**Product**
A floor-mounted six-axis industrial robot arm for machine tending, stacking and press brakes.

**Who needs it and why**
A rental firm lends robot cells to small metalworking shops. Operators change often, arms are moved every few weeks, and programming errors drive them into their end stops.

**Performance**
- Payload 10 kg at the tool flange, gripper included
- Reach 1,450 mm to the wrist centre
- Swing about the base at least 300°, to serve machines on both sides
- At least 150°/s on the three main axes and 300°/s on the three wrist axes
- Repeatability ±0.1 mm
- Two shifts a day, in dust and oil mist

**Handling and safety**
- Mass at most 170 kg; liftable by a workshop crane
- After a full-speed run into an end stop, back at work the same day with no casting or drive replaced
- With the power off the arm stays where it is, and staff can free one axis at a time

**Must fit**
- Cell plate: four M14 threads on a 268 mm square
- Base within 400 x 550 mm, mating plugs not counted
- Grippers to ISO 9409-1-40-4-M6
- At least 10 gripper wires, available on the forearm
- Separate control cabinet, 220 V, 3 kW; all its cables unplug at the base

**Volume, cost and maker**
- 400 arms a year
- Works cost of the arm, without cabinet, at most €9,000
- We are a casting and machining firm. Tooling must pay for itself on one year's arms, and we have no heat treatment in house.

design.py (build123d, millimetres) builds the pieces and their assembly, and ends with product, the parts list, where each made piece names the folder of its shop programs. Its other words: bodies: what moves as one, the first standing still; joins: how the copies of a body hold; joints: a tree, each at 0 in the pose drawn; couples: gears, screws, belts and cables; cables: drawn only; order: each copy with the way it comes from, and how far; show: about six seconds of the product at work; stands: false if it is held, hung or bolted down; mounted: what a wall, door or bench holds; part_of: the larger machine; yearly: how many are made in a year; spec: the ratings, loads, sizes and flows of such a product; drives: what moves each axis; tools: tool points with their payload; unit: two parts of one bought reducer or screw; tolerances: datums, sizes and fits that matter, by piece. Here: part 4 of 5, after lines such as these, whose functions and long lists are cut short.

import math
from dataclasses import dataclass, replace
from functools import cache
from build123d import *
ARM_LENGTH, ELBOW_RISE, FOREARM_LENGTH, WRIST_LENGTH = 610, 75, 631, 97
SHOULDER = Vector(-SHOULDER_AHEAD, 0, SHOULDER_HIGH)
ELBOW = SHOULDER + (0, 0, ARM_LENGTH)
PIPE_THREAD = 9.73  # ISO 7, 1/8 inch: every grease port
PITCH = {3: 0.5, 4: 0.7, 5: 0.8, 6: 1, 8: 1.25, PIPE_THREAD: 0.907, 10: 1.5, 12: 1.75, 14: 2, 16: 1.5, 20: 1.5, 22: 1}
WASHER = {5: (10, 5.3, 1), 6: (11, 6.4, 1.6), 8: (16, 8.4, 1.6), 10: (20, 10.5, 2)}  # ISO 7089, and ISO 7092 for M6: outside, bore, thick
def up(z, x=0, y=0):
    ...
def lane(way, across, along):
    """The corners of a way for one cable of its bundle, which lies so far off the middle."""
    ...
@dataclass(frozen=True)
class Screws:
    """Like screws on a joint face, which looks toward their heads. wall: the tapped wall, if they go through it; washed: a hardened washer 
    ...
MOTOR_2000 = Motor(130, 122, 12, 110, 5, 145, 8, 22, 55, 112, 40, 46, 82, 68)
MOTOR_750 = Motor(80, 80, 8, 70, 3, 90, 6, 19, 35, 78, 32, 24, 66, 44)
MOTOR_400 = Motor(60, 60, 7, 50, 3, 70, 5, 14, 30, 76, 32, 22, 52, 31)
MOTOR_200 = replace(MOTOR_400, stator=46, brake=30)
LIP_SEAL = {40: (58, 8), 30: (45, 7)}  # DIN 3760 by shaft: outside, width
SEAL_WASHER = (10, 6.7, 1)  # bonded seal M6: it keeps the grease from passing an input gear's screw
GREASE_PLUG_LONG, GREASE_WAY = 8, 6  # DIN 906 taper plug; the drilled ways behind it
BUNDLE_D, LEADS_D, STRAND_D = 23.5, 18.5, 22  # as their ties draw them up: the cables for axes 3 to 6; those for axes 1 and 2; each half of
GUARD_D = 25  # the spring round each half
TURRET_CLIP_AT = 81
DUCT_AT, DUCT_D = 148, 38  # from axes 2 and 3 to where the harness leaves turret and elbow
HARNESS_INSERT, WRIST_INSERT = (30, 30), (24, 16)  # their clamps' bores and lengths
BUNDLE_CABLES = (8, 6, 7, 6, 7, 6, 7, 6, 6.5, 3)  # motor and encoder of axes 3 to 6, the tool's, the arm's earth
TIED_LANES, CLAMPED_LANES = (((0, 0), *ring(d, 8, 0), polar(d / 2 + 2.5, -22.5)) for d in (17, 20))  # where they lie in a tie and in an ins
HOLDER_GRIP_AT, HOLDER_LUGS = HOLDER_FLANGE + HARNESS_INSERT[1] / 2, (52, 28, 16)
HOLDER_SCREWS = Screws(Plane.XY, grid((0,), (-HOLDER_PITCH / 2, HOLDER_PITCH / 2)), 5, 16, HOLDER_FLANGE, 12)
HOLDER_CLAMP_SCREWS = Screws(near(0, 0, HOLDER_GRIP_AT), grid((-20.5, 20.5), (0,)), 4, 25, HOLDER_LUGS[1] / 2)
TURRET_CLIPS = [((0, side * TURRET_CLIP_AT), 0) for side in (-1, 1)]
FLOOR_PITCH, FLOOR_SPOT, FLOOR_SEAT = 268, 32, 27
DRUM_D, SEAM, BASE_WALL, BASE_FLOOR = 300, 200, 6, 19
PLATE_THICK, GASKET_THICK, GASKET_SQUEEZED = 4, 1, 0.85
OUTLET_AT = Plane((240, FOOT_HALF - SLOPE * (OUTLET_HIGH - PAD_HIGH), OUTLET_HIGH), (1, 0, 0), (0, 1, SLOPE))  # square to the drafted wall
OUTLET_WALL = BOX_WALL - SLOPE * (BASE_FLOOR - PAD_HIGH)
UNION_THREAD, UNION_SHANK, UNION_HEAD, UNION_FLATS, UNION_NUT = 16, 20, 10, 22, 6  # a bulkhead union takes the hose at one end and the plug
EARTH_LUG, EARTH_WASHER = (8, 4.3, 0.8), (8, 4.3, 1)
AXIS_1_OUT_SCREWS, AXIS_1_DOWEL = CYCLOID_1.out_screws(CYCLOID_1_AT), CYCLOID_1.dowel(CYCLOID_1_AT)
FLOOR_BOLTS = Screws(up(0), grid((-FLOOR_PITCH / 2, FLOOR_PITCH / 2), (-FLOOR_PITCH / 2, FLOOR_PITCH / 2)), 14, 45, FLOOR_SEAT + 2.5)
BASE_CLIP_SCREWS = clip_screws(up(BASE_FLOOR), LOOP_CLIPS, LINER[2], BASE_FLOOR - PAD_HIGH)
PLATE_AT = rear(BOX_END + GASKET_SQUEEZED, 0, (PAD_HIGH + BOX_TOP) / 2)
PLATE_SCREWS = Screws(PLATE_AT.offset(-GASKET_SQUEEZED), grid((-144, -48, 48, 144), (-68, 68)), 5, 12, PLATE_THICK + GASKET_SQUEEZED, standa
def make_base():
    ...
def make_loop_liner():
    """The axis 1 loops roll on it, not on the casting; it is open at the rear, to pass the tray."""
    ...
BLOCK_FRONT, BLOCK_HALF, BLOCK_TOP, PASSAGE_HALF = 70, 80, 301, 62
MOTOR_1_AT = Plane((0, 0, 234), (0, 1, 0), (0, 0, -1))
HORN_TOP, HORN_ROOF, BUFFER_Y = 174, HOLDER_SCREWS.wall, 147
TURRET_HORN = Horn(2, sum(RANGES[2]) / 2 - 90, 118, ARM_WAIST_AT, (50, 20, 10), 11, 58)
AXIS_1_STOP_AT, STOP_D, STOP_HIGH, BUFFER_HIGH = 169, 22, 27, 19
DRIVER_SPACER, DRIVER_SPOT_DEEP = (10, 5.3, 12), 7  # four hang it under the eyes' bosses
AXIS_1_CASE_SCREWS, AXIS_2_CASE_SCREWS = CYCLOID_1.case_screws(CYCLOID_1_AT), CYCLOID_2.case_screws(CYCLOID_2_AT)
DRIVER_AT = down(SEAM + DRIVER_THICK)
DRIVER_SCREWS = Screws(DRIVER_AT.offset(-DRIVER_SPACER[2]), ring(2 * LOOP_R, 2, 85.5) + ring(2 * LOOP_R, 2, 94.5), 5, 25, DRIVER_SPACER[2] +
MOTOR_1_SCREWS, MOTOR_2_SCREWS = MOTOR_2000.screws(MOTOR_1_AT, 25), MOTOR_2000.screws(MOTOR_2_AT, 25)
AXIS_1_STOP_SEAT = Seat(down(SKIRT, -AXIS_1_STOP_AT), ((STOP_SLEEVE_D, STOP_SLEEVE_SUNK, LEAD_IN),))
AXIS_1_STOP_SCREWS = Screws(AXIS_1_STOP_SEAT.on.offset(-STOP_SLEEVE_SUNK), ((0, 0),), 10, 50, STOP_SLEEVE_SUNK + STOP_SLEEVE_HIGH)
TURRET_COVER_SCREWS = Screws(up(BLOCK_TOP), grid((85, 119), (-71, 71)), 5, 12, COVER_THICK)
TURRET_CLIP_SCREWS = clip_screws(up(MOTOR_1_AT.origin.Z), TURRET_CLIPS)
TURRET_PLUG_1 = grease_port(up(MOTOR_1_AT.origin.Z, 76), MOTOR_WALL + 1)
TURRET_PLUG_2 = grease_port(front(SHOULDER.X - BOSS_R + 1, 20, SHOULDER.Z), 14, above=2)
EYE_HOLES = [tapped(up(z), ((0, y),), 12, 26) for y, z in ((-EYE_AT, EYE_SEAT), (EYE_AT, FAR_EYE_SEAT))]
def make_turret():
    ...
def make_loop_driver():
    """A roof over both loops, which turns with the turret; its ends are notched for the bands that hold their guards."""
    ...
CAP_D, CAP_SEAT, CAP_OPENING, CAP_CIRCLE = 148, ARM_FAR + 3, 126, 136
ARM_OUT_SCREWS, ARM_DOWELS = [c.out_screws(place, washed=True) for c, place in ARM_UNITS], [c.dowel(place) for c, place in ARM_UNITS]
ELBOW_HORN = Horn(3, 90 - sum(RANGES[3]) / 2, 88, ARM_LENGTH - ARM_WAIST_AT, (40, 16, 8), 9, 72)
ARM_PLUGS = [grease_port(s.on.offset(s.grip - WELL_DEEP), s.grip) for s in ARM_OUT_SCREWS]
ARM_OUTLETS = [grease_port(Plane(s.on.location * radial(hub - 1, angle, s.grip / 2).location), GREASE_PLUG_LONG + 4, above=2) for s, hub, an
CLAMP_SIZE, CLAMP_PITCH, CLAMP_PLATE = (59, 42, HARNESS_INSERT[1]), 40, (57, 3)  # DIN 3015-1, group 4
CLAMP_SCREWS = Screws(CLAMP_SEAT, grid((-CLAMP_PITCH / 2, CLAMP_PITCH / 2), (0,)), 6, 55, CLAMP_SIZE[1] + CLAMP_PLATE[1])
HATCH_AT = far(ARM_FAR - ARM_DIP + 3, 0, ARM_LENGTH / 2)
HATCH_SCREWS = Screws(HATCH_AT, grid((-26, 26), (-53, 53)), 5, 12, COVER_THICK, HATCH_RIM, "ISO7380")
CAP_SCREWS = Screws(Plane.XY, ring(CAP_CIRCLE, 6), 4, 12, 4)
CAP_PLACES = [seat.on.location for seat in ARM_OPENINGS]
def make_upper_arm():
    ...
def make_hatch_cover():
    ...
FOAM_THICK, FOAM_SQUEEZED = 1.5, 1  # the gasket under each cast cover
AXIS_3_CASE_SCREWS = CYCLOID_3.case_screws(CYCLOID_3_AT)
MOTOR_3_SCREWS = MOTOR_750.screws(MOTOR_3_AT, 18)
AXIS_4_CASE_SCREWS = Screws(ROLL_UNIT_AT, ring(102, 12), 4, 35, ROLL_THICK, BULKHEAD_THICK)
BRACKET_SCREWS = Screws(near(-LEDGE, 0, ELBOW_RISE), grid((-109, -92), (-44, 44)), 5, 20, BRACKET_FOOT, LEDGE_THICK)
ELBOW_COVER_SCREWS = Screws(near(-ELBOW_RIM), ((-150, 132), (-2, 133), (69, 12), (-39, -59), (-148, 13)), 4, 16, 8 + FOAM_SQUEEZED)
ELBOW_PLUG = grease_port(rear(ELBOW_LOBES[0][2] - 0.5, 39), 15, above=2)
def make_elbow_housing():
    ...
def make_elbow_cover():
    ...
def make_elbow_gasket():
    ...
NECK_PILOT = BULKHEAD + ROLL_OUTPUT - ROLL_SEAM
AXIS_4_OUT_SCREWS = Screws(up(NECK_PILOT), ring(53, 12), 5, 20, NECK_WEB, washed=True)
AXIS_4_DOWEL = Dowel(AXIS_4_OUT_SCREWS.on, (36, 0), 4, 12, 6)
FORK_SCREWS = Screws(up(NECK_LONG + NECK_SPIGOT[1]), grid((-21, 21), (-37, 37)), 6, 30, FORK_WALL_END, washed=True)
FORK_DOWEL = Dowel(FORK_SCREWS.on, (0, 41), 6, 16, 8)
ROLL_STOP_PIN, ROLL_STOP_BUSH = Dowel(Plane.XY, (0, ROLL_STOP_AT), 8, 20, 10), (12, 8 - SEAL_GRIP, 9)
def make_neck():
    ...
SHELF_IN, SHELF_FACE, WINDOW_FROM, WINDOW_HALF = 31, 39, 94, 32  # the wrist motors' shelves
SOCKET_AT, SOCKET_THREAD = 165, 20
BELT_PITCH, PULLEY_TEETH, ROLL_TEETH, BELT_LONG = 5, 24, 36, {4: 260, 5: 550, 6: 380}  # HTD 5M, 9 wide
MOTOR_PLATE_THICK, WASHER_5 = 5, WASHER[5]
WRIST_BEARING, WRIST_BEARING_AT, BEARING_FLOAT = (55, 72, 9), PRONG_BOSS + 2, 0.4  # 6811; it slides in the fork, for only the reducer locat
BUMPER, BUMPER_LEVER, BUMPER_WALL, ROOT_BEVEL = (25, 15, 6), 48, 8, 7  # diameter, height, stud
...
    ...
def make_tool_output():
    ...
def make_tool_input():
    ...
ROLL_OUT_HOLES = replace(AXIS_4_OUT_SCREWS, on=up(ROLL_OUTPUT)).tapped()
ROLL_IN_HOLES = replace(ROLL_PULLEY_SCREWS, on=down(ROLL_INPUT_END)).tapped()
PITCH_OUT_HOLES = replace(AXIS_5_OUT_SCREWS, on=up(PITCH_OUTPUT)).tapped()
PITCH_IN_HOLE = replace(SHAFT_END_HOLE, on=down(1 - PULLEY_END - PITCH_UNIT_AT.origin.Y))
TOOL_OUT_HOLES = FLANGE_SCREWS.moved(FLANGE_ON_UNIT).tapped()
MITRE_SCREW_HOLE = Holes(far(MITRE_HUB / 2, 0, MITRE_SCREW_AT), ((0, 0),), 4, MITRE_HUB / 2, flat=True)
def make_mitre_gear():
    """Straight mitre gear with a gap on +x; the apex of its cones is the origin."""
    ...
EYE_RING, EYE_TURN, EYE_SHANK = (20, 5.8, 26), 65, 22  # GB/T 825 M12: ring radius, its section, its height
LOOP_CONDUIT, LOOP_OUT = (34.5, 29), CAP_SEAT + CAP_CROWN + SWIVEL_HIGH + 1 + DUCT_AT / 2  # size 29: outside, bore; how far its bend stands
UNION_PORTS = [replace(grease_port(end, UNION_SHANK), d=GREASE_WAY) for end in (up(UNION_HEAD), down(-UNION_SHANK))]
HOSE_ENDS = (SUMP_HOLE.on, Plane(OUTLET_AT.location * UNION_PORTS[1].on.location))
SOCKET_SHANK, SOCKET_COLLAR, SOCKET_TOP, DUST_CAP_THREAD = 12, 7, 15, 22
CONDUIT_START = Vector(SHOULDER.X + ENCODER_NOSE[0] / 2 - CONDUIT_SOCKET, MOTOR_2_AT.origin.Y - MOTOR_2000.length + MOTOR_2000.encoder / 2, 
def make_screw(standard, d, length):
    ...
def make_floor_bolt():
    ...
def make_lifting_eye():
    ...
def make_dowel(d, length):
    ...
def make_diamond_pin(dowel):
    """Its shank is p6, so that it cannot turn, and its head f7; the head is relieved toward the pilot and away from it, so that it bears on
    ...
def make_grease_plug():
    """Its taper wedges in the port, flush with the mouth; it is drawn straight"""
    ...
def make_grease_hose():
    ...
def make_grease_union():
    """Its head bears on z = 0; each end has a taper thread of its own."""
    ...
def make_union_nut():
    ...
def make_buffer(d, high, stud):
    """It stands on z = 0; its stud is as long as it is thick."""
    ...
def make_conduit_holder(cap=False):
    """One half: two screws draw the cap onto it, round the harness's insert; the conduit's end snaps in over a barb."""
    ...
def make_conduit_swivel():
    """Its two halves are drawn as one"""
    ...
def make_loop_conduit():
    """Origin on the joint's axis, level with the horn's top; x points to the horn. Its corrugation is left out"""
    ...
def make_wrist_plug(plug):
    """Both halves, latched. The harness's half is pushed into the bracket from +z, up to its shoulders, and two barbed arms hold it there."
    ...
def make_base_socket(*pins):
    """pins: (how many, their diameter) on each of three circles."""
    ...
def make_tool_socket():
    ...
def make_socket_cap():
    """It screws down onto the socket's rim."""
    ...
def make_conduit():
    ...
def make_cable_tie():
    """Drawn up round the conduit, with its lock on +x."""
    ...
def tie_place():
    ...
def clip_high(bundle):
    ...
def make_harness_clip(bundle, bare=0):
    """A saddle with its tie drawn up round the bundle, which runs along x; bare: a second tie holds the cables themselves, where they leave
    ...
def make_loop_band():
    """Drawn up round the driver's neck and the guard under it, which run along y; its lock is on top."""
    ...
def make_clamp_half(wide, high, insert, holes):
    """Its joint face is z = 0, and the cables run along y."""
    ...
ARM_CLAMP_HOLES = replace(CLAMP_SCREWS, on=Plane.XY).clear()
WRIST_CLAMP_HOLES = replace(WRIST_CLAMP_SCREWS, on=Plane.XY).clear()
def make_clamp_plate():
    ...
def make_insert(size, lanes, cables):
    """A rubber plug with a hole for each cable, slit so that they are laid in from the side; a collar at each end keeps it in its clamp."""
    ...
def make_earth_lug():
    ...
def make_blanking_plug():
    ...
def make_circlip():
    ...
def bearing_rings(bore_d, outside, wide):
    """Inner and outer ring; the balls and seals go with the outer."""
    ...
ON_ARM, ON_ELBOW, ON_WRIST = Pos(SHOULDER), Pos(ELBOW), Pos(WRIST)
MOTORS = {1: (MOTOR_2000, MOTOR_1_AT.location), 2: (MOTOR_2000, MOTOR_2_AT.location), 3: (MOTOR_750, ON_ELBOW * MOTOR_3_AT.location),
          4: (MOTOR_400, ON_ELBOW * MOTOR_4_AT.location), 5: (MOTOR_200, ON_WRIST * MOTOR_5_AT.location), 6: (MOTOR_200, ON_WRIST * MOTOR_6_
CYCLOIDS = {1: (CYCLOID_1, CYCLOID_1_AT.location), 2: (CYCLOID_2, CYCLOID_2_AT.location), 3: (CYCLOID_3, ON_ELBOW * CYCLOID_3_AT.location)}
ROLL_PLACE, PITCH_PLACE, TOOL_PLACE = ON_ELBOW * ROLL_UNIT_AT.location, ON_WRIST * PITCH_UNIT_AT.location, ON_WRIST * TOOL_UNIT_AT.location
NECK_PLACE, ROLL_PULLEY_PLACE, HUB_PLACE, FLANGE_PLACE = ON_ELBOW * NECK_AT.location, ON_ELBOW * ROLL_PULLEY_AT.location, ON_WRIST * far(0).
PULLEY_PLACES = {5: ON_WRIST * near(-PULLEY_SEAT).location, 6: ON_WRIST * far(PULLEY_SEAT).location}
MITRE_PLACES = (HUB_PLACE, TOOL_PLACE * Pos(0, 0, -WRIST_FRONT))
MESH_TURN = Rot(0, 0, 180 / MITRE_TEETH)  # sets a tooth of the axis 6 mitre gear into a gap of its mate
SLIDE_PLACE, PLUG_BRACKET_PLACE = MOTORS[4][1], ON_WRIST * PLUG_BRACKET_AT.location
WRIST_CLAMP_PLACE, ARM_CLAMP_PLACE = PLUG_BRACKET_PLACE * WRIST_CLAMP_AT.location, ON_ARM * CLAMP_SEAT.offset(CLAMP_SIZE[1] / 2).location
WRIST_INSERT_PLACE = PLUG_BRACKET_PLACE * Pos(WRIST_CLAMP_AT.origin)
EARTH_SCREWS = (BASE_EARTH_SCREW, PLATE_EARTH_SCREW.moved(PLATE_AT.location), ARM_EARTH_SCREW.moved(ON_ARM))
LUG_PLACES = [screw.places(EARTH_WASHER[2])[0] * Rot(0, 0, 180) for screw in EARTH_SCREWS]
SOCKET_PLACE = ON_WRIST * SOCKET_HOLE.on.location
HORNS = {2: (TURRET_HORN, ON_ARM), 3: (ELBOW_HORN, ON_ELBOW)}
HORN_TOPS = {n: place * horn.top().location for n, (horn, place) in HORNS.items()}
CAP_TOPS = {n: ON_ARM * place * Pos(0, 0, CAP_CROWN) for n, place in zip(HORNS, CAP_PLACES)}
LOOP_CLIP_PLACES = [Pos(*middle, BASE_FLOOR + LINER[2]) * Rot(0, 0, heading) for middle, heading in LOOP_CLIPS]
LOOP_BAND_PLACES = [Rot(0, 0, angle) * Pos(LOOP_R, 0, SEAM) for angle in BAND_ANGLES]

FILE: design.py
TURRET_CLIP_PLACES = [TURRET_CLIP_SCREWS.on.location * Pos(*middle) for middle, _ in TURRET_CLIPS]
GREASE_PLUGS = [place * port.on.location for place, ports in ((OUTLET_AT.location, UNION_PORTS[:1]), (Location(), (TURRET_PLUG_1, TURRET_PLUG_2)),
                                                         (ON_ARM, ARM_PLUGS + ARM_OUTLETS), (ON_ELBOW, [ELBOW_PLUG]), (ON_WRIST, WRIST_PLUGS)) for port in ports]
# name: the pin, the body that it moves with, the piece that it is pressed into.
# No anvil reaches behind a strain wave unit's output, so the pins of axes 4 to 6 are pressed into the bare piece that it carries, and slide into the unit
DOWELS = {
    "Axis 1 dowel": (AXIS_1_DOWEL, "base", "Axis 1 reducer carrier"),
    "Axis 2 dowel": (ARM_DOWELS[0].moved(ON_ARM), "upper arm", "Axis 2 reducer carrier"),
    "Axis 3 dowel": (ARM_DOWELS[1].moved(ON_ARM), "upper arm", "Axis 3 reducer carrier"),
    "Axis 4 dowel": (AXIS_4_DOWEL.reversed().moved(NECK_PLACE), "forearm", "Neck"),
    "Fork dowel": (FORK_DOWEL.moved(NECK_PLACE), "forearm", "Neck"),
    "Axis 5 dowel": (AXIS_5_DOWEL.reversed().moved(ON_WRIST), "wrist", "Wrist housing"),
    "Axis 6 dowel": (FLANGE_DOWEL.reversed().moved(FLANGE_PLACE), "flange", "Tool flange"),
}


def lifted(place, z):
    return place * Pos(0, 0, z)


def from_origin(origin, points):
    return [origin + p for p in points]


def round_motor_1(side, bundle):
    held = MOTOR_1_AT.origin.Z + clip_high(bundle)
    return [(76, side * 52, HARNESS_HIGH), *((x, side * TURRET_CLIP_AT, held) for x in (38, -38))]


def harness_way():
    """The corners of the bundle's way: round motor 1, through the nose, the horn and its conduit, the upper arm, the second conduit and the elbow's horn."""
    (x2, z2), (x3, z3), held = TURRET_HORN.duct, ELBOW_HORN.duct, ARM_CLAMP_PLACE.position.Y
    return [*round_motor_1(1, BUNDLE_D), (-80, 42, 279),
            *from_origin(SHOULDER, [(x2 - 2, 42, z2 + 9), (x2, 135, z2), (x2, HORN_TOP, z2), (x2, LOOP_OUT, z2), (0, LOOP_OUT, 0), (0, CAP_SEAT, 0), (0, 167, 0), (0, 167, 75), (0, held, 200), (0, held, ARM_LENGTH)]),
            *from_origin(ELBOW, [(0, CAP_SEAT, 0), (0, LOOP_OUT, 0), (x3, LOOP_OUT, z3), (x3, HORN_TOP, z3), (x3, 58, z3)])]


def in_line(at, leg):
    """A place on a leg of the bundle's way, turned as its cables lie there."""
    way = lane(harness_way(), 0, 0)
    heading, across = (way[leg + 1] - way[leg]).normalized(), lane(way, 1, 0)[leg] - way[leg]
    return Plane(at, across - heading * across.dot(heading), heading).location


HARNESS_HIGH = 274  # where the cables leave the turret's rear block
INSERT_PLACES = [in_line(lifted(HORN_TOPS[2], HOLDER_GRIP_AT).position, 6), in_line(lifted(HORN_TOPS[3], HOLDER_GRIP_AT).position, 16), in_line(ARM_CLAMP_PLACE.position, 12)]


def end_screw(place, z, size, length, grip, standard="ISO7380"):
    return Screws(Plane(lifted(place, z)), ((0, 0),), size, length, grip, standard=standard)


def motor_pulley_end(axis):
    return lifted(MOTORS[axis][1], PULLEY_END - SHELF_FACE)


def wrist_pulley_end(axis):
    return lifted(PULLEY_PLACES[axis], PULLEY_END - PULLEY_SEAT)


# name: the screws, the body that they move with
FASTENERS = {
    "Floor bolt": (FLOOR_BOLTS, "base"),
    "Plate screw": (PLATE_SCREWS, "base"),
    "Socket screw, thread lock": (SOCKET_SCREWS.moved(PLATE_AT.location), "base"),
    "Door screw": (DOOR_SCREWS.moved(PLATE_AT.location), "base"),
    "Base earth screw": (EARTH_SCREWS[0], "base"),
    "Plate earth screw": (EARTH_SCREWS[1], "base"),
    "Board screw": (BOARD_SCREWS, "base"),
    "Base clip screw": (BASE_CLIP_SCREWS, "base"),
    "Driver screw": (DRIVER_SCREWS, "turret"),
    "Turret clip screw": (TURRET_CLIP_SCREWS, "turret"),
    "Axis 1 output screw": (AXIS_1_OUT_SCREWS, "base"),
    "Axis 1 case screw": (AXIS_1_CASE_SCREWS, "turret"),
    "Axis 1 motor screw": (MOTOR_1_SCREWS, "turret"),
    "Axis 1 stop screw": (AXIS_1_STOP_SCREWS, "turret"),
    "Turret cover screw": (TURRET_COVER_SCREWS, "turret"),
    "Axis 2 case screw": (AXIS_2_CASE_SCREWS, "turret"),
    "Axis 2 motor screw": (MOTOR_2_SCREWS, "turret"),
    "Turret holder screw": (HOLDER_SCREWS.moved(HORN_TOPS[2]), "turret"),
    "Turret clamp screw": (HOLDER_CLAMP_SCREWS.moved(HORN_TOPS[2]), "turret"),
    "Axis 2 output screw": (ARM_OUT_SCREWS[0].moved(ON_ARM), "upper arm"),
    "Axis 3 output screw": (ARM_OUT_SCREWS[1].moved(ON_ARM), "upper arm"),
    "Lower cap screw": (CAP_SCREWS.moved(ON_ARM * CAP_PLACES[0]), "upper arm"),
    "Upper cap screw": (CAP_SCREWS.moved(ON_ARM * CAP_PLACES[1]), "upper arm"),
    "Lower swivel screw": (HOLDER_SCREWS.moved(CAP_TOPS[2]), "upper arm"),
    "Upper swivel screw": (HOLDER_SCREWS.moved(CAP_TOPS[3]), "upper arm"),
    "Arm clamp screw": (CLAMP_SCREWS.moved(ON_ARM), "upper arm"),
    "Hatch screw": (HATCH_SCREWS.moved(ON_ARM), "upper arm"),
    "Arm earth screw": (EARTH_SCREWS[2], "upper arm"),
    "Axis 3 case screw": (AXIS_3_CASE_SCREWS.moved(ON_ELBOW), "elbow"),
    "Axis 3 motor screw": (MOTOR_3_SCREWS.moved(ON_ELBOW), "elbow"),
    "Elbow holder screw": (HOLDER_SCREWS.moved(HORN_TOPS[3]), "elbow"),
    "Elbow clamp screw": (HOLDER_CLAMP_SCREWS.moved(HORN_TOPS[3]), "elbow"),
    "Axis 4 case screw": (AXIS_4_CASE_SCREWS.moved(ON_ELBOW), "elbow"),
    "Axis 4 motor screw": (MOTOR_4_SCREWS.moved(SLIDE_PLACE), "elbow"),
    "Slide screw": (SLIDE_SCREWS.moved(SLIDE_PLACE), "elbow"),
    "Belt jack screw, thread lock": (JACK_SCREW.moved(SLIDE_PLACE), "elbow"),
    "Bracket screw": (BRACKET_SCREWS.moved(ON_ELBOW), "elbow"),
    "Elbow cover screw": (ELBOW_COVER_SCREWS.moved(ON_ELBOW), "elbow"),
    "Roll pulley screw, thread lock": (ROLL_PULLEY_SCREWS.moved(ROLL_PULLEY_PLACE), "roll input"),
    "Axis 4 output screw": (AXIS_4_OUT_SCREWS.moved(NECK_PLACE), "forearm"),
    "Fork screw": (FORK_SCREWS.moved(NECK_PLACE), "forearm"),
    "Plug bracket screw": (PLUG_BRACKET_SCREWS.moved(ON_WRIST), "forearm"),
    "Wrist clamp screw": (WRIST_CLAMP_SCREWS.moved(WRIST_CLAMP_PLACE), "forearm"),
    "Near cover screw": (FORK_COVER_SCREWS.moved(ON_WRIST), "forearm"),
    "Far cover screw": (FAR_COVER_SCREWS.moved(ON_WRIST), "forearm"),
    "Axis 5 case screw": (AXIS_5_CASE_SCREWS.moved(ON_WRIST), "forearm"),
    "Axis 5 output screw": (AXIS_5_OUT_SCREWS.moved(ON_WRIST), "wrist"),
    "Hub screw": (HUB_SCREWS.moved(HUB_PLACE), "wrist"),
    "Axis 6 case screw": (AXIS_6_CASE_SCREWS.moved(ON_WRIST), "wrist"),
    "Flange screw": (FLANGE_SCREWS.moved(FLANGE_PLACE), "flange"),
    **{f"Axis {n} gear screw, thread lock": (end_screw(MOTORS[n][1], MOTORS[n][0].shaft_long + 0.5, 6, 20, INPUT_WEB + SEAL_WASHER[2], "ISO4762"), f"rotor {n}") for n in CYCLOIDS},
    **{f"Axis {n} motor screw": (WRIST_MOTOR_SCREWS.moved(MOTORS[n][1]), "forearm") for n in (5, 6)},
    **{f"Axis {n} plate screw": (screws.moved(ON_WRIST), "forearm") for n, screws in zip((5, 6), MOTOR_PLATE_SCREWS)},
    **{f"Axis {n} motor pulley screw, thread lock": (end_screw(motor_pulley_end(n), 0, 5, 12, PULLEY_FLANGE), f"rotor {n}") for n in (4, 5, 6)},
    **{f"Axis {n} wrist pulley screw, thread lock": (end_screw(wrist_pulley_end(n), 0, 5, 12, PULLEY_FLANGE), body) for n, body in ((5, "pitch input"), (6, "mitre shaft"))},
}


def fitted(name):
    screws = FASTENERS[name][0]
    screw = make_screw(screws.standard, screws.d, screws.length)
    return [place * screw for place in screws.places()]


def washers(name):
    screws = FASTENERS[name][0]
    return copies_at(screws.places(screws.grip), make_ring(*WASHER[screws.d]))


def pinned(name):
    dowel = DOWELS[name][0]
    return dowel.place() * make_diamond_pin(dowel)


def buffers(axis):
    horn, place = HORNS[axis]
    return copies_at([place * seat.location for seat in horn.seats()], make_buffer(*horn.buffer))


def copies_at(places, part):
    return [place * part for place in places]


def wrist_plug(name):
    plug = CABLE_PLUGS[name]
    return PLUG_BRACKET_PLACE * Pos(*plug.at) * make_wrist_plug(plug)


def motor_part(axis, make):
    motor, place = MOTORS[axis]
    return place * make(motor)


def cycloid_part(axis, make):
    cycloid, place = CYCLOIDS[axis]
    return place * make(cycloid)


def main_bearings(axis):
    cycloid, place = CYCLOIDS[axis]
    return copies_at([lifted(place, z) for z in main_bearings_at(cycloid)], make_main_bearing(cycloid))


def input_gear(axis):
    (cycloid, unit), (motor, place) = CYCLOIDS[axis], MOTORS[axis]
    return place * make_input_gear(cycloid, motor, (unit.position - place.position).length + cycloid.output)


def lip_seal(axis):
    motor, place = MOTORS[axis]
    return lifted(place, motor.pilot_high + SHAFT_SHOULDER) * make_lip_seal(CYCLOIDS[axis][0].sleeve)


def pilot_oring(axis):
    cycloid, place = CYCLOIDS[axis]
    return lifted(place, PILOT_ORING_AT) * make_oring(cycloid.pilot - 5)


def face_oring(axis):
    cycloid, place = CYCLOIDS[axis]
    return lifted(place, cycloid.output - ORING_GROOVE[1] / 2) * make_oring(cycloid.face.oring)


def belt(axis):
    """In the middle of its motor's pulley."""
    driven = PULLEY_PLACES[axis] if axis in PULLEY_PLACES else ROLL_PULLEY_PLACE * Rot(0, 0, 180)
    end = Plane(driven).to_local_coords(motor_pulley_end(axis).position).Z
    return lifted(driven, end - (PULLEY_WIDE + BELT_WIDE) / 2) * make_belt(axis)


def key_at(shaft, span, place=HUB_PLACE):
    return place * Pos(key_floor(shaft), 0, span[0]) * make_key(shaft, span)


TOOL_MITRE = MITRE_PLACES[1] * MESH_TURN
TOOL_INPUT_PLACE = TOOL_PLACE * MESH_TURN

if __name__ == "__main__":
    motor_pulley, wrist_pulley, pulley_flange, mitre_gear = make_motor_pulley(), make_wrist_pulley(), make_pulley_flange(), make_mitre_gear()
    wrist_inner, wrist_outer = bearing_rings(*WRIST_BEARING)
    shaft_inner, shaft_outer = bearing_rings(*SHAFT_BEARING)
    shaft_bearings = [lifted(HUB_PLACE, z) for z in SHAFT_BEARINGS_AT]
    cover_places = [ON_ELBOW * ELBOW_COVER_SCREWS.on.location, *(ON_WRIST * s.on.location for s in (FORK_COVER_SCREWS, FAR_COVER_SCREWS))]
    assembly = Compound(children=[
        Location() * make_base(),  # Base-1
        *copies_at(FLOOR_BOLTS.places(), make_floor_bolt()),  # Floor bolt
        *copies_at(FLOOR_BOLTS.places(FLOOR_SEAT), make_ring(28, 15, 2.5)),  # Floor washer
        lifted(PLATE_AT.location, -GASKET_THICK) * make_plate_gasket(),  # Plate gasket-1
        PLATE_AT.location * make_connector_plate(),  # Connector plate-1
        *fitted("Plate screw"),  # Plate screw
        PLATE_AT.location * Pos(*BASE_SOCKETS[0], PLATE_THICK) * make_base_socket((6, 3.6), (4, 1), (1, 3.6)),  # High-current socket-1
        PLATE_AT.location * Pos(*BASE_SOCKETS[1], PLATE_THICK) * make_base_socket((12, 1.6), (8, 1.6), (4, 1.6)),  # Power socket-1
        PLATE_AT.location * Pos(*BASE_SOCKETS[2], PLATE_THICK) * make_base_socket((18, 1), (12, 1), (6, 1)),  # Signal socket-1
        *fitted("Socket screw, thread lock"),  # Socket screw, thread lock
        *copies_at([screw.on.location for screw in EARTH_SCREWS], make_ring(*EARTH_WASHER)),  # Earth washer
        *copies_at(LUG_PLACES, make_earth_lug()),  # Earth lug
        *fitted("Base earth screw"),  # Base earth screw
        *fitted("Plate earth screw"),  # Plate earth screw
        *fitted("Arm earth screw"),  # Arm earth screw
        lifted(DOOR_PLACE, -GASKET_THICK) * make_door_gasket(),  # Door gasket-1
        DOOR_PLACE * make_battery_door(),  # Battery door-1
        *fitted("Door screw"),  # Door screw
        *copies_at(BOARD_SCREWS.places(-STANDOFF[1]), make_ring(STANDOFF[0], 3, STANDOFF[1])),  # Standoff
        BOARD_PLACE * make_battery_board(),  # Battery board-1
        *fitted("Board screw"),  # Board screw
        *copies_at(GREASE_PLUGS, make_grease_plug()),  # Grease plug
        Location() * make_grease_hose(),  # Grease hose-1
        OUTLET_AT.location * make_grease_union(),  # Grease union-1
        lifted(OUTLET_AT.location, -OUTLET_WALL - UNION_NUT) * make_union_nut(),  # Union nut-1
        up(BASE_FLOOR).location * make_loop_liner(),  # Loop liner-1
        DRIVER_AT.location * make_loop_driver(),  # Loop driver-1
        *fitted("Driver screw"),  # Driver screw
        *copies_at(DRIVER_SCREWS.places(0), make_ring(*DRIVER_SPACER)),  # Driver spacer
        *copies_at(LOOP_BAND_PLACES, make_loop_band()),  # Loop band
        *copies_at(LOOP_CLIP_PLACES, make_harness_clip(GUARD_D, STRAND_D)),  # Loop clip
        *fitted("Base clip screw"),  # Base clip screw
        TURRET_CLIP_PLACES[0] * make_harness_clip(LEADS_D),  # Lead clip-1
        TURRET_CLIP_PLACES[1] * make_harness_clip(BUNDLE_D),  # Harness clip-1
        *fitted("Turret clip screw"),  # Turret clip screw

        cycloid_part(1, make_cycloid_carrier),  # Axis 1 reducer carrier-1
        cycloid_part(1, make_cycloid_case),  # Axis 1 reducer case-1
        *main_bearings(1),  # Axis 1 main bearing
        pilot_oring(1),  # Axis 1 pilot O-ring-1
        face_oring(1),  # Axis 1 face O-ring-1
        *fitted("Axis 1 output screw"),  # Axis 1 output screw
        pinned("Axis 1 dowel"),  # Axis 1 dowel-1
        *fitted("Axis 1 case screw"),  # Axis 1 case screw
        Location() * make_turret(),  # Turret-1
        lip_seal(1),  # Axis 1 lip seal-1
        motor_part(1, make_motor),  # Axis 1 motor-1
        motor_part(1, make_rotor),  # Axis 1 rotor-1
        motor_part(1, make_brake),  # Axis 1 brake-1
        motor_part(1, make_encoder),  # Axis 1 encoder-1
        input_gear(1),  # Axis 1 input gear-1
        *fitted("Axis 1 gear screw, thread lock"),  # Axis 1 gear screw, thread lock
        *copies_at([FASTENERS[f"Axis {n} gear screw, thread lock"][0].places(INPUT_WEB)[0] for n in CYCLOIDS], make_ring(*SEAL_WASHER)),  # Seal washer
        *fitted("Axis 1 motor screw"),  # Axis 1 motor screw
        up(BLOCK_TOP).location * make_turret_cover(),  # Turret cover-1
        *fitted("Turret cover screw"),  # Turret cover screw
        *copies_at([hole.on.location * Pos(*hole.spots[0]) * Rot(0, 0, EYE_TURN) for hole in EYE_HOLES], make_lifting_eye()),  # Lifting eye
        AXIS_1_STOP_SCREWS.on.location * make_stop_sleeve(),  # Stop sleeve-1
        AXIS_1_STOP_SEAT.on.offset(STOP_HIGH - BUFFER_HIGH).location * make_stop_buffer(),  # Stop buffer-1
        *fitted("Axis 1 stop screw"),  # Axis 1 stop screw

        cycloid_part(2, make_cycloid_carrier),  # Axis 2 reducer carrier-1
        cycloid_part(2, make_cycloid_case),  # Axis 2 reducer case-1
        *main_bearings(2),  # Axis 2 main bearing
        pilot_oring(2),  # Axis 2 pilot O-ring-1
        face_oring(2),  # Axis 2 face O-ring-1
        *fitted("Axis 2 case screw"),  # Axis 2 case screw
        lip_seal(2),  # Axis 2 lip seal-1
        motor_part(2, make_motor),  # Axis 2 motor-1
        motor_part(2, make_rotor),  # Axis 2 rotor-1
        motor_part(2, make_brake),  # Axis 2 brake-1
        MOTORS[2][1] * make_encoder(MOTOR_2000, conduit=True),  # Axis 2 encoder-1
        input_gear(2),  # Axis 2 input gear-1
        *fitted("Axis 2 gear screw, thread lock"),  # Axis 2 gear screw, thread lock
        *fitted("Axis 2 motor screw"),  # Axis 2 motor screw
        *buffers(2),  # Axis 2 buffer
        Location() * make_conduit(),  # Conduit-1

        tie_place() * make_cable_tie(),  # Cable tie-1
        ON_ARM * make_upper_arm(),  # Upper arm-1
        *fitted("Axis 2 output screw"),  # Axis 2 output screw
        *washers("Axis 2 output screw"),  # Axis 2 output washer
        pinned("Axis 2 dowel"),  # Axis 2 dowel-1
        *fitted("Axis 3 output screw"),  # Axis 3 output screw
        *washers("Axis 3 output screw"),  # Axis 3 output washer
        pinned("Axis 3 dowel"),  # Axis 3 dowel-1
        *copies_at([ARM_CLAMP_PLACE * Rot(turn, 0, 0) for turn in (180, 0)], make_clamp_half(*CLAMP_SIZE[:2], HARNESS_INSERT, ARM_CLAMP_HOLES)),  # Arm clamp
        lifted(ARM_CLAMP_PLACE, CLAMP_SIZE[1] / 2) * make_clamp_plate(),  # Arm clamp plate-1
        *fitted("Arm clamp screw"),  # Arm clamp screw
        *copies_at(INSERT_PLACES, make_insert(HARNESS_INSERT, CLAMPED_LANES, BUNDLE_CABLES)),  # Harness insert
        ON_ARM * HATCH_AT.location * make_hatch_cover(),  # Hatch cover-1
        *fitted("Hatch screw"),  # Hatch screw
        *copies_at([ON_ARM * place * Rot(0, 0, turn) for place in CAP_PLACES for turn in (0, 180)], make_hub_cap()),  # Hub cap
        *fitted("Lower cap screw"),  # Lower cap screw
        *fitted("Upper cap screw"),  # Upper cap screw
        *copies_at(HORN_TOPS.values(), make_conduit_holder()),  # Conduit holder
        *copies_at(HORN_TOPS.values(), make_conduit_holder(cap=True)),  # Holder cap
        *fitted("Turret clamp screw"),  # Turret clamp screw
        *fitted("Elbow clamp screw"),  # Elbow clamp screw
        *fitted("Turret holder screw"),  # Turret holder screw
        *fitted("Elbow holder screw"),  # Elbow holder screw
        *copies_at(CAP_TOPS.values(), make_conduit_swivel()),  # Conduit swivel
        *fitted("Lower swivel screw"),  # Lower swivel screw
        *fitted("Upper swivel screw"),  # Upper swivel screw
        *copies_at([top * Pos(-DUCT_AT, 0) for top in HORN_TOPS.values()], make_loop_conduit()),  # Loop conduit

        ON_ELBOW * make_elbow_housing(),  # Elbow housing-1
        cycloid_part(3, make_cycloid_carrier),  # Axis 3 reducer carrier-1
        cycloid_part(3, make_cycloid_case),  # Axis 3 reducer case-1
        *main_bearings(3),  # Axis 3 main bearing
        pilot_oring(3),  # Axis 3 pilot O-ring-1
        face_oring(3),  # Axis 3 face O-ring-1
        *fitted("Axis 3 case screw"),  # Axis 3 case screw
        lip_seal(3),  # Axis 3 lip seal-1
        motor_part(3, make_motor),  # Axis 3 motor-1
        motor_part(3, make_rotor),  # Axis 3 rotor-1
        motor_part(3, make_brake),  # Axis 3 brake-1
        motor_part(3, make_encoder),  # Axis 3 encoder-1
        input_gear(3),  # Axis 3 input gear-1
        *fitted("Axis 3 gear screw, thread lock"),  # Axis 3 gear screw, thread lock
        *fitted("Axis 3 motor screw"),  # Axis 3 motor screw
        *buffers(3),  # Axis 3 buffer
        lifted(cover_places[0], FOAM_SQUEEZED - FOAM_THICK) * make_elbow_gasket(),  # Elbow gasket-1
        lifted(cover_places[0], FOAM_SQUEEZED) * make_elbow_cover(),  # Elbow cover-1
        *fitted("Elbow cover screw"),  # Elbow cover screw

        ROLL_PLACE * make_roll_case(),  # Axis 4 reducer case-1
        ROLL_PLACE * make_roll_output(),  # Axis 4 reducer output-1
        ROLL_PLACE * make_roll_input(),  # Axis 4 wave generator-1
        lifted(ROLL_PLACE, ROLL_BEARING[3]) * make_ring(*ROLL_BEARING[:3]),  # Axis 4 crossed roller bearing-1
        *fitted("Axis 4 case screw"),  # Axis 4 case screw
        ROLL_PULLEY_PLACE * make_roll_pulley(),  # Roll pulley-1
        *fitted("Roll pulley screw, thread lock"),  # Roll pulley screw, thread lock
        SLIDE_PLACE * make_motor_slide(),  # Motor slide-1
        *fitted("Slide screw"),  # Slide screw
        *washers("Slide screw"),  # Slide washer
        *fitted("Belt jack screw, thread lock"),  # Belt jack screw, thread lock
        ON_ELBOW * BRACKET_AT.location * make_motor_bracket(),  # Motor bracket-1
        *fitted("Bracket screw"),  # Bracket screw
        motor_part(4, make_motor),  # Axis 4 motor-1
        motor_part(4, make_rotor),  # Axis 4 rotor-1
        motor_part(4, make_brake),  # Axis 4 brake-1
        motor_part(4, make_encoder),  # Axis 4 encoder-1
        *fitted("Axis 4 motor screw"),  # Axis 4 motor screw
        *fitted("Axis 4 motor pulley screw, thread lock"),  # Axis 4 motor pulley screw, thread lock
        belt(4),  # Axis 4 belt-1
        lifted(NECK_PLACE, NECK_PILOT) * make_cable_sleeve(),  # Cable sleeve-1
        NECK_PLACE * make_neck(),  # Neck-1
        *fitted("Axis 4 output screw"),  # Axis 4 output screw
        *washers("Axis 4 output screw"),  # Axis 4 output washer
        pinned("Axis 4 dowel"),  # Axis 4 dowel-1
        NECK_PLACE * ROLL_STOP_PIN.place() * make_dowel(ROLL_STOP_PIN.d, ROLL_STOP_PIN.length),  # Axis 4 stop pin-1
        NECK_PLACE * ROLL_STOP_PIN.place() * Pos(0, 0, 0.9) * make_ring(*ROLL_STOP_BUSH),  # Axis 4 stop bush-1

        ON_WRIST * make_fork(),  # Fork-1
        *fitted("Fork screw"),  # Fork screw
        *washers("Fork screw"),  # Fork washer
        pinned("Fork dowel"),  # Fork dowel-1
        *copies_at([ON_WRIST * holes.on.location for holes in BUMPER_HOLES], make_buffer(*BUMPER)),  # Axis 5 buffer
        PLUG_BRACKET_PLACE * make_plug_bracket(),  # Plug bracket-1
        *fitted("Plug bracket screw"),  # Plug bracket screw
        wrist_plug("Axis 5 motor plug"),  # Axis 5 motor plug-1
        wrist_plug("Axis 6 motor plug"),  # Axis 6 motor plug-1
        wrist_plug("Axis 5 encoder plug"),  # Axis 5 encoder plug-1
        wrist_plug("Axis 6 encoder plug"),  # Axis 6 encoder plug-1
        wrist_plug("Tool plug"),  # Tool plug-1
        WRIST_CLAMP_PLACE * Rot(180, 0, 0) * make_clamp_half(TONGUE_WIDE, WRIST_CLAMP_HIGH, WRIST_INSERT, WRIST_CLAMP_HOLES),  # Wrist clamp-1
        WRIST_CLAMP_PLACE * make_clamp_half(TONGUE_WIDE, WRIST_CLAMP_HIGH, WRIST_INSERT, WRIST_CLAMP_SCREWS.tapped()),  # Wrist clamp cap-1
        *fitted("Wrist clamp screw"),  # Wrist clamp screw
        WRIST_INSERT_PLACE * make_insert(WRIST_INSERT, WRIST_LANES, [plug.cable for plug in CABLE_PLUGS.values()]),  # Wrist insert-1
        *copies_at([ON_WRIST * DRIVER_HOLES.on.location * Pos(*spot) for spot in DRIVER_HOLES.spots], make_blanking_plug()),  # Blanking plug
        SOCKET_PLACE * make_tool_socket(),  # Tool socket-1
        SOCKET_PLACE * make_socket_cap(),  # Socket cap-1
        *copies_at([lifted(place, FOAM_SQUEEZED - FOAM_THICK) for place in cover_places[1:]], make_forearm_gasket()),  # Forearm gasket
        *copies_at([lifted(place, FOAM_SQUEEZED) for place in cover_places[1:]], make_forearm_cover()),  # Forearm cover
        *fitted("Near cover screw"),  # Near cover screw
        *fitted("Far cover screw"),  # Far cover screw
        *copies_at([MOTORS[n][1] for n in (5, 6)], make_motor_plate()),  # Motor plate
        *copies_at([place for s in MOTOR_PLATE_SCREWS for place in s.moved(ON_WRIST).places(MOTOR_PLATE_THICK)], make_ring(*WASHER_5)),  # Plate washer
        *copies_at([lifted(MOTORS[n][1], HUB_SEAT) for n in (5, 6, 4)], motor_pulley),  # Motor pulley
        *copies_at(PULLEY_PLACES.values(), wrist_pulley),  # Wrist pulley
        *copies_at([*(end(n) for end in (motor_pulley_end, wrist_pulley_end) for n in (5, 6)), motor_pulley_end(4)], pulley_flange),  # Pulley flange

        motor_part(5, make_motor),  # Axis 5 motor-1
        motor_part(5, make_rotor),  # Axis 5 rotor-1
        motor_part(5, make_brake),  # Axis 5 brake-1
        motor_part(5, make_encoder),  # Axis 5 encoder-1
        *fitted("Axis 5 motor screw"),  # Axis 5 motor screw
        *fitted("Axis 5 plate screw"),  # Axis 5 plate screw
        *fitted("Axis 5 motor pulley screw, thread lock"),  # Axis 5 motor pulley screw, thread lock
        *fitted("Axis 5 wrist pulley screw, thread lock"),  # Axis 5 wrist pulley screw, thread lock
        belt(5),  # Axis 5 belt-1
        PITCH_PLACE * make_pitch_case(),  # Axis 5 reducer case-1
        PITCH_PLACE * make_pitch_output(),  # Axis 5 reducer output-1
        PITCH_PLACE * make_pitch_input(),  # Axis 5 wave generator-1
        lifted(PITCH_PLACE, PITCH_BEARING[3]) * make_ring(*PITCH_BEARING[:3]),  # Axis 5 crossed roller bearing-1
        *fitted("Axis 5 case screw"),  # Axis 5 case screw
        *fitted("Axis 5 output screw"),  # Axis 5 output screw
        pinned("Axis 5 dowel"),  # Axis 5 dowel-1
        ON_WRIST * make_wrist_housing(),  # Wrist housing-1
        HUB_PLACE * make_wrist_hub(),  # Wrist hub-1
        *fitted("Hub screw"),  # Hub screw
        lifted(HUB_PLACE, WRIST_BEARING_AT) * wrist_inner,  # Wrist bearing inner-1
        lifted(HUB_PLACE, WRIST_BEARING_AT) * wrist_outer,  # Wrist bearing outer-1

        motor_part(6, make_motor),  # Axis 6 motor-1
        motor_part(6, make_rotor),  # Axis 6 rotor-1
        motor_part(6, make_brake),  # Axis 6 brake-1
        motor_part(6, make_encoder),  # Axis 6 encoder-1
        *fitted("Axis 6 motor screw"),  # Axis 6 motor screw
        *fitted("Axis 6 plate screw"),  # Axis 6 plate screw
        *fitted("Axis 6 motor pulley screw, thread lock"),  # Axis 6 motor pulley screw, thread lock
        *fitted("Axis 6 wrist pulley screw, thread lock"),  # Axis 6 wrist pulley screw, thread lock
        belt(6),  # Axis 6 belt-1
        HUB_PLACE * make_mitre_shaft(),  # Mitre shaft-1
        *[key_at(*SHAFT_KEYS[0], place) for place in (HUB_PLACE, TOOL_MITRE)],  # Mitre key
        key_at(*SHAFT_KEYS[1]),  # Pulley key-1
        *copies_at(shaft_bearings, shaft_inner),  # Shaft bearing inner
        *copies_at(shaft_bearings, shaft_outer),  # Shaft bearing outer
        lifted(shaft_bearings[0], SHAFT_BEARING[2]) * make_bearing_spacer(),  # Bearing spacer-1
        lifted(HUB_PLACE, CIRCLIP_AT) * make_circlip(),  # Circlip-1
        lifted(HUB_PLACE, CIRCLIP_AT) * make_pulley_spacer(),  # Pulley spacer-1
        *copies_at([HUB_PLACE, TOOL_MITRE], mitre_gear),  # Mitre gear
        *copies_at([lifted(place, MITRE_BACK) for place in MITRE_PLACES], make_ring(*MITRE_SHIM)),  # Mitre shim
        *copies_at([place * MITRE_SCREW_HOLE.on.location for place in (HUB_PLACE, TOOL_MITRE)], make_screw("ISO4026", 4, 5)),  # Mitre set screw, thread lock
        TOOL_PLACE * make_tool_case(),  # Axis 6 reducer case-1
        TOOL_PLACE * make_tool_output(),  # Axis 6 reducer output-1
        TOOL_INPUT_PLACE * make_tool_input(),  # Axis 6 wave generator-1
        lifted(TOOL_PLACE, TOOL_BEARING[3]) * make_ring(*TOOL_BEARING[:3]),  # Axis 6 crossed roller bearing-1
        *fitted("Axis 6 case screw"),  # Axis 6 case screw
        FLANGE_PLACE * make_tool_flange(),  # Tool flange-1
        *fitted("Flange screw"),  # Flange screw
        pinned("Axis 6 dowel"),  # Axis 6 dowel-1
    ])


# ================================================================ the product
WHITE, BLACK, STEEL = "#f1f2f2 paint", "#17181a paint", "steel"


def made(name, material, finish):
    return {name: {"folder": name.lower().replace(" ", "_"), "material": material, "finish": finish}}


def bought(name, what, finish=None, grams=None, material=None, **more):
    return {name: {key: value for key, value in dict(bought=what, finish=finish, grams=grams, material=material, **more).items() if value is not None}}


def female(holes):
    return [{"male": False, "d": holes.tap, "pitch": PITCH[holes.tap], "from": list(holes.on.from_local_coords((x, y, 0))), "to": list(holes.on.from_local_coords((x, y, -holes.thread)))} for x, y in holes.spots]


def male(d, long, top=0):
    return [{"male": True, "d": d, "pitch": PITCH[d], "from": [0, 0, top], "to": [0, 0, top - long]}]


def each(name, count=None):
    return [f"{name}-{k + 1}" for k in range(count or len(FASTENERS[name][0].spots))]


def one(*names):
    return [f"{name}-1" for name in names]


# what it is; grams of housing, rotor, brake, encoder
MOTOR_DATA = {
    MOTOR_2000: ("AC servo motor 130 flange 2 kW 220 V 6.4 N m 3000 rpm, brake 24 V 13 N m, 17-bit absolute encoder", (4300, 2100, 1600, 300)),
    MOTOR_750: ("AC servo motor 80 flange 750 W 220 V 2.4 N m 3000 rpm, brake 24 V 3.8 N m, 17-bit absolute encoder", (1500, 750, 650, 100)),
    MOTOR_400: ("AC servo motor 60 flange 400 W 220 V 1.27 N m 3000 rpm, brake 24 V 1.6 N m, 17-bit absolute encoder", (850, 380, 400, 70)),
    MOTOR_200: ("AC servo motor 60 flange 200 W 220 V 0.64 N m 3000 rpm, brake 24 V 1.3 N m, 17-bit absolute encoder", (520, 240, 370, 70)),
}
# grams of case, carrier, one main bearing, input gear
CYCLOID_DATA = {
    1: ("cycloidal reducer RV-80E ratio 121, 784 N m, with input gear, seal and two angular contact main bearings", (4500, 6900, 600, 500)),
    2: ("cycloidal reducer RV-80N ratio 129, 784 N m, with input gear, seal and two angular contact main bearings", (3500, 4900, 450, 600)),
    3: ("cycloidal reducer RV-20E ratio 121, 167 N m, with input gear, seal and two angular contact main bearings", (1600, 2300, 300, 200)),
}
# ratio; grams of case, output, wave generator, bearing; the tapped holes of output and wave generator
STRAIN_WAVE_DATA = {
    4: ("hollow strain wave reducer size 25 ratio 50, sealed, with crossed roller bearing", 50, (560, 430, 300, 150), ROLL_OUT_HOLES, ROLL_IN_HOLES),
    5: ("flat strain wave reducer size 20 ratio 80, sealed, with input shaft and crossed roller bearing", 80, (290, 160, 110, 30), PITCH_OUT_HOLES, PITCH_IN_HOLE),
    6: ("strain wave reducer size 17 ratio 50, sealed, with input shaft and crossed roller bearing", 50, (400, 190, 90, 40), TOOL_OUT_HOLES, None),
}
BRIGHT_SCREWS = ("Near cover screw", "Far cover screw", "Turret cover screw", "Plate screw", "Socket screw, thread lock", "Door screw", "Board screw", "Hatch screw")
ZINC_SCREWS = ("Axis 6 case screw", "Axis 1 stop screw", "Base earth screw", "Plate earth screw", "Arm earth screw")
CAP_THREAD = male(DUST_CAP_THREAD, SOCKET_TOP - SOCKET_COLLAR, SOCKET_TOP)

# Between casting and machining the A356 links go out to be treated to T6, and the iron ones to be stress-relieved; the shop has no step for either
PIECES = {
    **made("Base", "ductile iron", WHITE), **made("Turret", "ductile iron", WHITE),
    **made("Upper arm", "aluminium A356", WHITE), **made("Elbow housing", "aluminium A356", WHITE), **made("Elbow cover", "aluminium A356", WHITE),
    **made("Neck", "aluminium A356", WHITE), **made("Fork", "aluminium A356", WHITE), **made("Forearm cover", "aluminium A356", WHITE),
    **made("Wrist housing", "aluminium 6061-T6", WHITE), **made("Hub cap", "aluminium A356", WHITE),
    **made("Motor bracket", "aluminium 6061-T6", "aluminium"), **made("Motor pulley", "aluminium 6061-T6", "aluminium"), **made("Wrist pulley", "aluminium 6061-T6", "aluminium"),
    **made("Connector plate", "mild steel S235", WHITE), **made("Battery door", "steel DC01", WHITE), **made("Turret cover", "steel DC01", WHITE),
    **made("Motor plate", "mild steel S235", "zinc steel"), **made("Pulley flange", "stainless spring steel 301", "stainless steel"),
    **made("Roll pulley", "aluminium 6061-T6", "aluminium"), **made("Motor slide", "aluminium 6061-T6", "aluminium"),
    **made("Hatch cover", "steel DC01", WHITE), **made("Plug bracket", "mild steel S235", "zinc steel"),
    **made("Loop driver", "mild steel S235", "zinc steel"), **made("Loop liner", "PP", "white plastic"), **made("Elbow gasket", "foam", "black rubber"), **made("Forearm gasket", "foam", "black rubber"),
    **made("Wrist hub", "steel C45", "blackened steel"), **made("Mitre shaft", "alloy steel 42CrMo4", STEEL), **made("Bearing spacer", "steel C45", STEEL), **made("Pulley spacer", "steel C45", STEEL),
    **made("Tool flange", "stainless steel 420", "stainless steel"), **made("Stop sleeve", "alloy steel 42CrMo4", WHITE),
    **made("Stop buffer", "TPU", "#ececea plastic"), **made("Cable sleeve", "acetal (POM)", "white plastic"),
    **made("Plate gasket", "rubber NBR", "black rubber"), **made("Door gasket", "rubber NBR", "black rubber"), **made("Battery board", "FR4", "green"),
    **bought("Floor washer", "ISO7089 M14", "zinc steel"), **bought("Plate washer", "ISO7089 M5"), **bought("Slide washer", "ISO7089 M5"), **bought("Standoff", "STANDOFF M3x10"),
    **bought("Mitre shim", "shim ring DIN 988 10x16x0.5", STEEL, 0.5, "steel"), **bought("Seal washer", "bonded seal washer M6, 10x6.7x1", "zinc steel", 0.3, "steel"),
    **bought("Axis 2 output washer", "ISO7089 M10", "blackened steel"), **bought("Axis 3 output washer", "ISO7089 M8", "blackened steel"), **bought("Axis 4 output washer", "ISO7089 M5", "blackened steel"),
    **bought("Fork washer", "hardened small washer ISO 7092 M6, 11x6.4x1.6, 300 HV", "blackened steel", 0.8, "steel"),
    **bought("Earth lug", "crimp ring terminal M4 for 1.5 to 2.5 mm2", "nickel", 1, "copper"), **bought("Earth washer", "serrated lock washer DIN 6798 A 4.3", "zinc steel", 0.2, "spring steel"),
    **bought("Grease plug", "taper plug DIN 906 R 1/8", "zinc steel", 3.5, "steel", threads=male(PIPE_THREAD, GREASE_PLUG_LONG)), **bought("Mitre set screw, thread lock", "ISO4026 M4x5"),
    **bought("Grease hose", "grease hose 9 x 4 with two swivel ends R 1/8", "black rubber", 60, "rubber NBR",
             threads=[male(PIPE_THREAD, GREASE_PLUG_LONG)[0] | {"from": list(end.origin), "to": list(end.offset(-GREASE_PLUG_LONG).origin)} for end in HOSE_ENDS]),
    **bought("Grease union", "bulkhead union M16x1.5 with a female thread Rc 1/8 at each end", "zinc steel", 47, "steel",
             threads=male(UNION_THREAD, UNION_SHANK) + [thread for port in UNION_PORTS for thread in female(port)]),
    **bought("Union nut", "bulkhead lock nut M16x1.5, 22 across flats", "zinc steel", 11, "steel", threads=[male(UNION_THREAD, UNION_NUT, UNION_NUT)[0] | {"male": False}]),
    **bought("Axis 2 buffer", "polyurethane stop buffer 50 x 20 on a steel plate, stud M10, 90 Shore A", "black rubber", 85, "TPU", threads=male(10, 10)),
    **bought("Axis 3 buffer", "polyurethane stop buffer 40 x 16 on a steel plate, stud M8, 90 Shore A", "black rubber", 45, "TPU", threads=male(8, 8)),
    **bought("Axis 4 stop pin", f"ISO2338 {ROLL_STOP_PIN.d}x{ROLL_STOP_PIN.length}"), **bought("Axis 4 stop bush", "polyurethane bush 12 x 8 x 9, 90 Shore A", "black rubber", 0.7, "TPU"),
    **bought("Axis 5 buffer", "polyurethane stop buffer 25 x 15 on a steel plate, stud M6, 90 Shore A", "black rubber", 16, "TPU", threads=male(6, 6)),
    **bought("High-current socket", "flange socket, 7 pins 46 A and 4 pins 5 A, 400 V, keyed: phases, earth and brakes of motors 1 and 2", "#3b3d40 paint", 130, "aluminium"),
    **bought("Power socket", "flange socket, 24 pins, 15 A 400 V, keyed: phases, earth and brakes of motors 3 to 6", "#3b3d40 paint", 120, "aluminium"),
    **bought("Signal socket", "flange socket, 36 pins, 5 A 48 V, keyed: encoders and tool signals", "#3b3d40 paint", 110, "aluminium"),
    **bought("Tool socket", "round socket M20, 12 pins, 2 A 24 V, with tethered cap", "nickel", 30, "brass", threads=male(SOCKET_THREAD, SOCKET_SHANK) + CAP_THREAD),
    **bought("Socket cap", "round socket M20, 12 pins, 2 A 24 V, with tethered cap", "black plastic", 6, "PA6", threads=[CAP_THREAD[0] | {"male": False}]),
    **bought("Lifting eye", "eye bolt GB/T 825 M12", "zinc steel", 170, "steel", threads=male(12, EYE_SHANK)),
    **bought("Conduit holder", "half of a flange holder for size 29 conduit and a 30 clamping insert, with M4 inserts", "black plastic", 28, "PA6", threads=female(HOLDER_CLAMP_SCREWS.tapped())),
    **bought("Holder cap", "half of a flange holder for size 29 conduit and a 30 clamping insert, plain", "black plastic", 26, "PA6"),
    **bought("Conduit swivel", "two-piece flange holder in which size 29 conduit turns", "black plastic", 26, "PA6"),
    **bought("Loop conduit", "divisible corrugated cable conduit, size 29, for robots", "black plastic", 45, "PA6"),
    **bought("Conduit", "flexible cable conduit 20 x 16 with M20x1.5 swivel end", "black plastic", 35, "PA6",
             threads=[male(CONDUIT_D, CONDUIT_SOCKET)[0] | {"from": list(CONDUIT_START + (CONDUIT_SOCKET, 0, 0)), "to": list(CONDUIT_START)}]),
    **{name: entry for clip, d in (("Harness clip", BUNDLE_D), ("Lead clip", LEADS_D))
       for name, entry in bought(clip, f"screw-on cable saddle with releasable tie, for a {d} bundle", "black plastic", 3, "PA6").items()},
    **bought("Cable tie", "cable tie 3.6 x 100", "black plastic", 0.5, "PA6"),
    **bought("Loop clip", f"screw-on cable saddle with two releasable ties, for a {GUARD_D} guard and its {STRAND_D} bundle", "black plastic", 4, "PA6"),
    **bought("Loop band", "stainless steel cable tie 4.6 x 150", "stainless steel", 2, "stainless steel"), **bought("Driver spacer", "spacer sleeve 10 x 5.3 x 12", "zinc steel", 5, "steel"),
    **bought("Arm clamp", "half of a clamp body DIN 3015-1, group 4, bore 30", "black plastic", 18, "PA6"), **bought("Arm clamp plate", "cover plate DIN 3015-1, group 4", "zinc steel", 38, "steel"),
    **bought("Harness insert", "slit ten-hole cable clamping insert for a 30 bore, 60 Shore A", "black rubber", 21, "rubber EPDM"),
    **bought("Wrist clamp", "half of a cable clamp for a 24 clamping insert, plain", "black plastic", 7, "PA6"),
    **bought("Wrist clamp cap", "half of a cable clamp for a 24 clamping insert, with M4 inserts", "black plastic", 9, "PA6", threads=female(WRIST_CLAMP_SCREWS.tapped())),
    **bought("Wrist insert", "slit five-hole cable clamping insert for a 24 bore, 60 Shore A", "black rubber", 9, "rubber EPDM"),
    **bought("Axis 5 motor plug", "latching power plug with its snap-in socket, 12 wide, 6 pins, 6 A 400 V, key X", "orange plastic", 6, "PA6"),
    **bought("Axis 6 motor plug", "latching power plug with its snap-in socket, 12 wide, 6 pins, 6 A 400 V, key Y", "orange plastic", 6, "PA6"),
    **bought("Axis 5 encoder plug", "latching signal plug with its snap-in socket, 8 wide, 6 pins and screen, 1 A 30 V, key X", "green plastic", 3, "PA6"),
    **bought("Axis 6 encoder plug", "latching signal plug with its snap-in socket, 8 wide, 6 pins and screen, 1 A 30 V, key Y", "green plastic", 3, "PA6"),
    **bought("Tool plug", "latching signal plug with its snap-in socket, 10 wide, 12 pins, 2 A 30 V, keyed", "black plastic", 4, "PA6"),
    **bought("Blanking plug", "push-in blanking plug 12", "white rubber", 0.5, "rubber EPDM"),
    **bought("Wrist bearing inner", "ball bearing 6811-2RS 55x72x9", STEEL, 30, "steel"), **bought("Wrist bearing outer", "ball bearing 6811-2RS 55x72x9", STEEL, 53, "steel"),
    **bought("Shaft bearing inner", "ball bearing 6901-2RS 12x24x6", STEEL, 4, "steel"), **bought("Shaft bearing outer", "ball bearing 6901-2RS 12x24x6", STEEL, 7, "steel"),
    **bought("Circlip", "circlip DIN 472 24x1.2", "blackened steel", 1.4, "spring steel", flexible=True),
    **bought("Mitre key", "parallel key DIN 6885 A 3x3x8", STEEL, 0.5, "steel"), **bought("Pulley key", "parallel key DIN 6885 A 4x4x10", STEEL, 1.1, "steel"),
    **bought("Mitre gear", "hardened mitre gear module 1.25, 20 teeth, bore 10 with keyway", "blackened steel", 27, "steel", threads=female(replace(MITRE_SCREW_HOLE, tap=4, thread=5))),
}
for name, (screws, _) in FASTENERS.items():
    PIECES |= bought(name, f"{screws.standard} M{screws.d}x{screws.length}", "stainless steel" if name in BRIGHT_SCREWS else "zinc steel" if name in ZINC_SCREWS else "blackened steel")
for name, (dowel, *_) in DOWELS.items():
    PIECES |= bought(name, f"hardened diamond locating pin {dowel.d} x {dowel.length}, shank p6, head f7", STEEL, round(0.005 * dowel.d**2 * dowel.length, 1), "steel")
PIECES |= bought("Floor bolt", "socket head floor bolt M14, class 12.9, 45 long, drawn down to the floor", "blackened steel", 78, "steel",
                 threads=male(FLOOR_BOLTS.d, FLOOR_BOLTS.grip), hosted=True)
for n, (motor, _) in MOTORS.items():
    what, grams = MOTOR_DATA[motor]
    PIECES |= bought(f"Axis {n} motor", what, BLACK, grams[0], "aluminium") | bought(f"Axis {n} rotor", what, STEEL, grams[1], "steel", threads=female(motor_end_hole(motor)))
    PIECES |= bought(f"Axis {n} brake", what, BLACK, grams[2], "aluminium") | bought(f"Axis {n} encoder", what, BLACK, grams[3], "aluminium")
for n, (cycloid, _) in CYCLOIDS.items():
    what, grams = CYCLOID_DATA[n]
    seal = LIP_SEAL[cycloid.sleeve]
    PIECES |= bought(f"Axis {n} reducer case", what, STEEL, grams[0], "steel") | bought(f"Axis {n} main bearing", what, STEEL, grams[2], "steel")
    PIECES |= bought(f"Axis {n} reducer carrier", what, STEEL, grams[1], "steel", threads=female(cycloid.out_screws(Plane.XY).tapped()))
    PIECES |= bought(f"Axis {n} input gear", what, STEEL, grams[3], "steel")
    PIECES |= bought(f"Axis {n} lip seal", f"shaft seal DIN 3760 A {cycloid.sleeve}x{seal[0]}x{seal[1]} NBR", "black rubber", 15, "rubber NBR")
    PIECES |= bought(f"Axis {n} pilot O-ring", f"ORING {cycloid.pilot - 5}x{ORING_CORD}", material="rubber NBR") | bought(f"Axis {n} face O-ring", f"ORING {cycloid.face.oring}x{ORING_CORD}", material="rubber NBR")
for n, (what, _, grams, out_holes, in_holes) in STRAIN_WAVE_DATA.items():
    PIECES |= bought(f"Axis {n} reducer case", what, STEEL, grams[0], "steel") | bought(f"Axis {n} reducer output", what, STEEL, grams[1], "steel", threads=female(out_holes))
    PIECES |= bought(f"Axis {n} wave generator", what, STEEL, grams[2], "steel", threads=in_holes and female(in_holes)) | bought(f"Axis {n} crossed roller bearing", what, STEEL, grams[3], "steel")
for n, long in BELT_LONG.items():
    PIECES |= bought(f"Axis {n} belt", f"toothed belt HTD {long}-5M-{BELT_WIDE}, 5 mm pitch", "black rubber", round(long / 27), "rubber CR")
PIECES["Axis 2 encoder"]["threads"] = female(CONDUIT_HOLE)


def stator(n):
    return one(f"Axis {n} motor", f"Axis {n} brake", f"Axis {n} encoder")


def motor_unit(n):
    return stator(n) + one(f"Axis {n} rotor")


def cycloid_case(n):
    return one(f"Axis {n} reducer case") + each(f"Axis {n} main bearing", 2)


def strain_wave_unit(n):
    return one(f"Axis {n} reducer case", f"Axis {n} crossed roller bearing", f"Axis {n} reducer output", f"Axis {n} wave generator")


def numbered(name, *numbers):
    return [f"{name}-{k}" for k in numbers]


def washers_of(name):
    return each(name.replace("screw", "washer"), len(FASTENERS[name][0].spots))
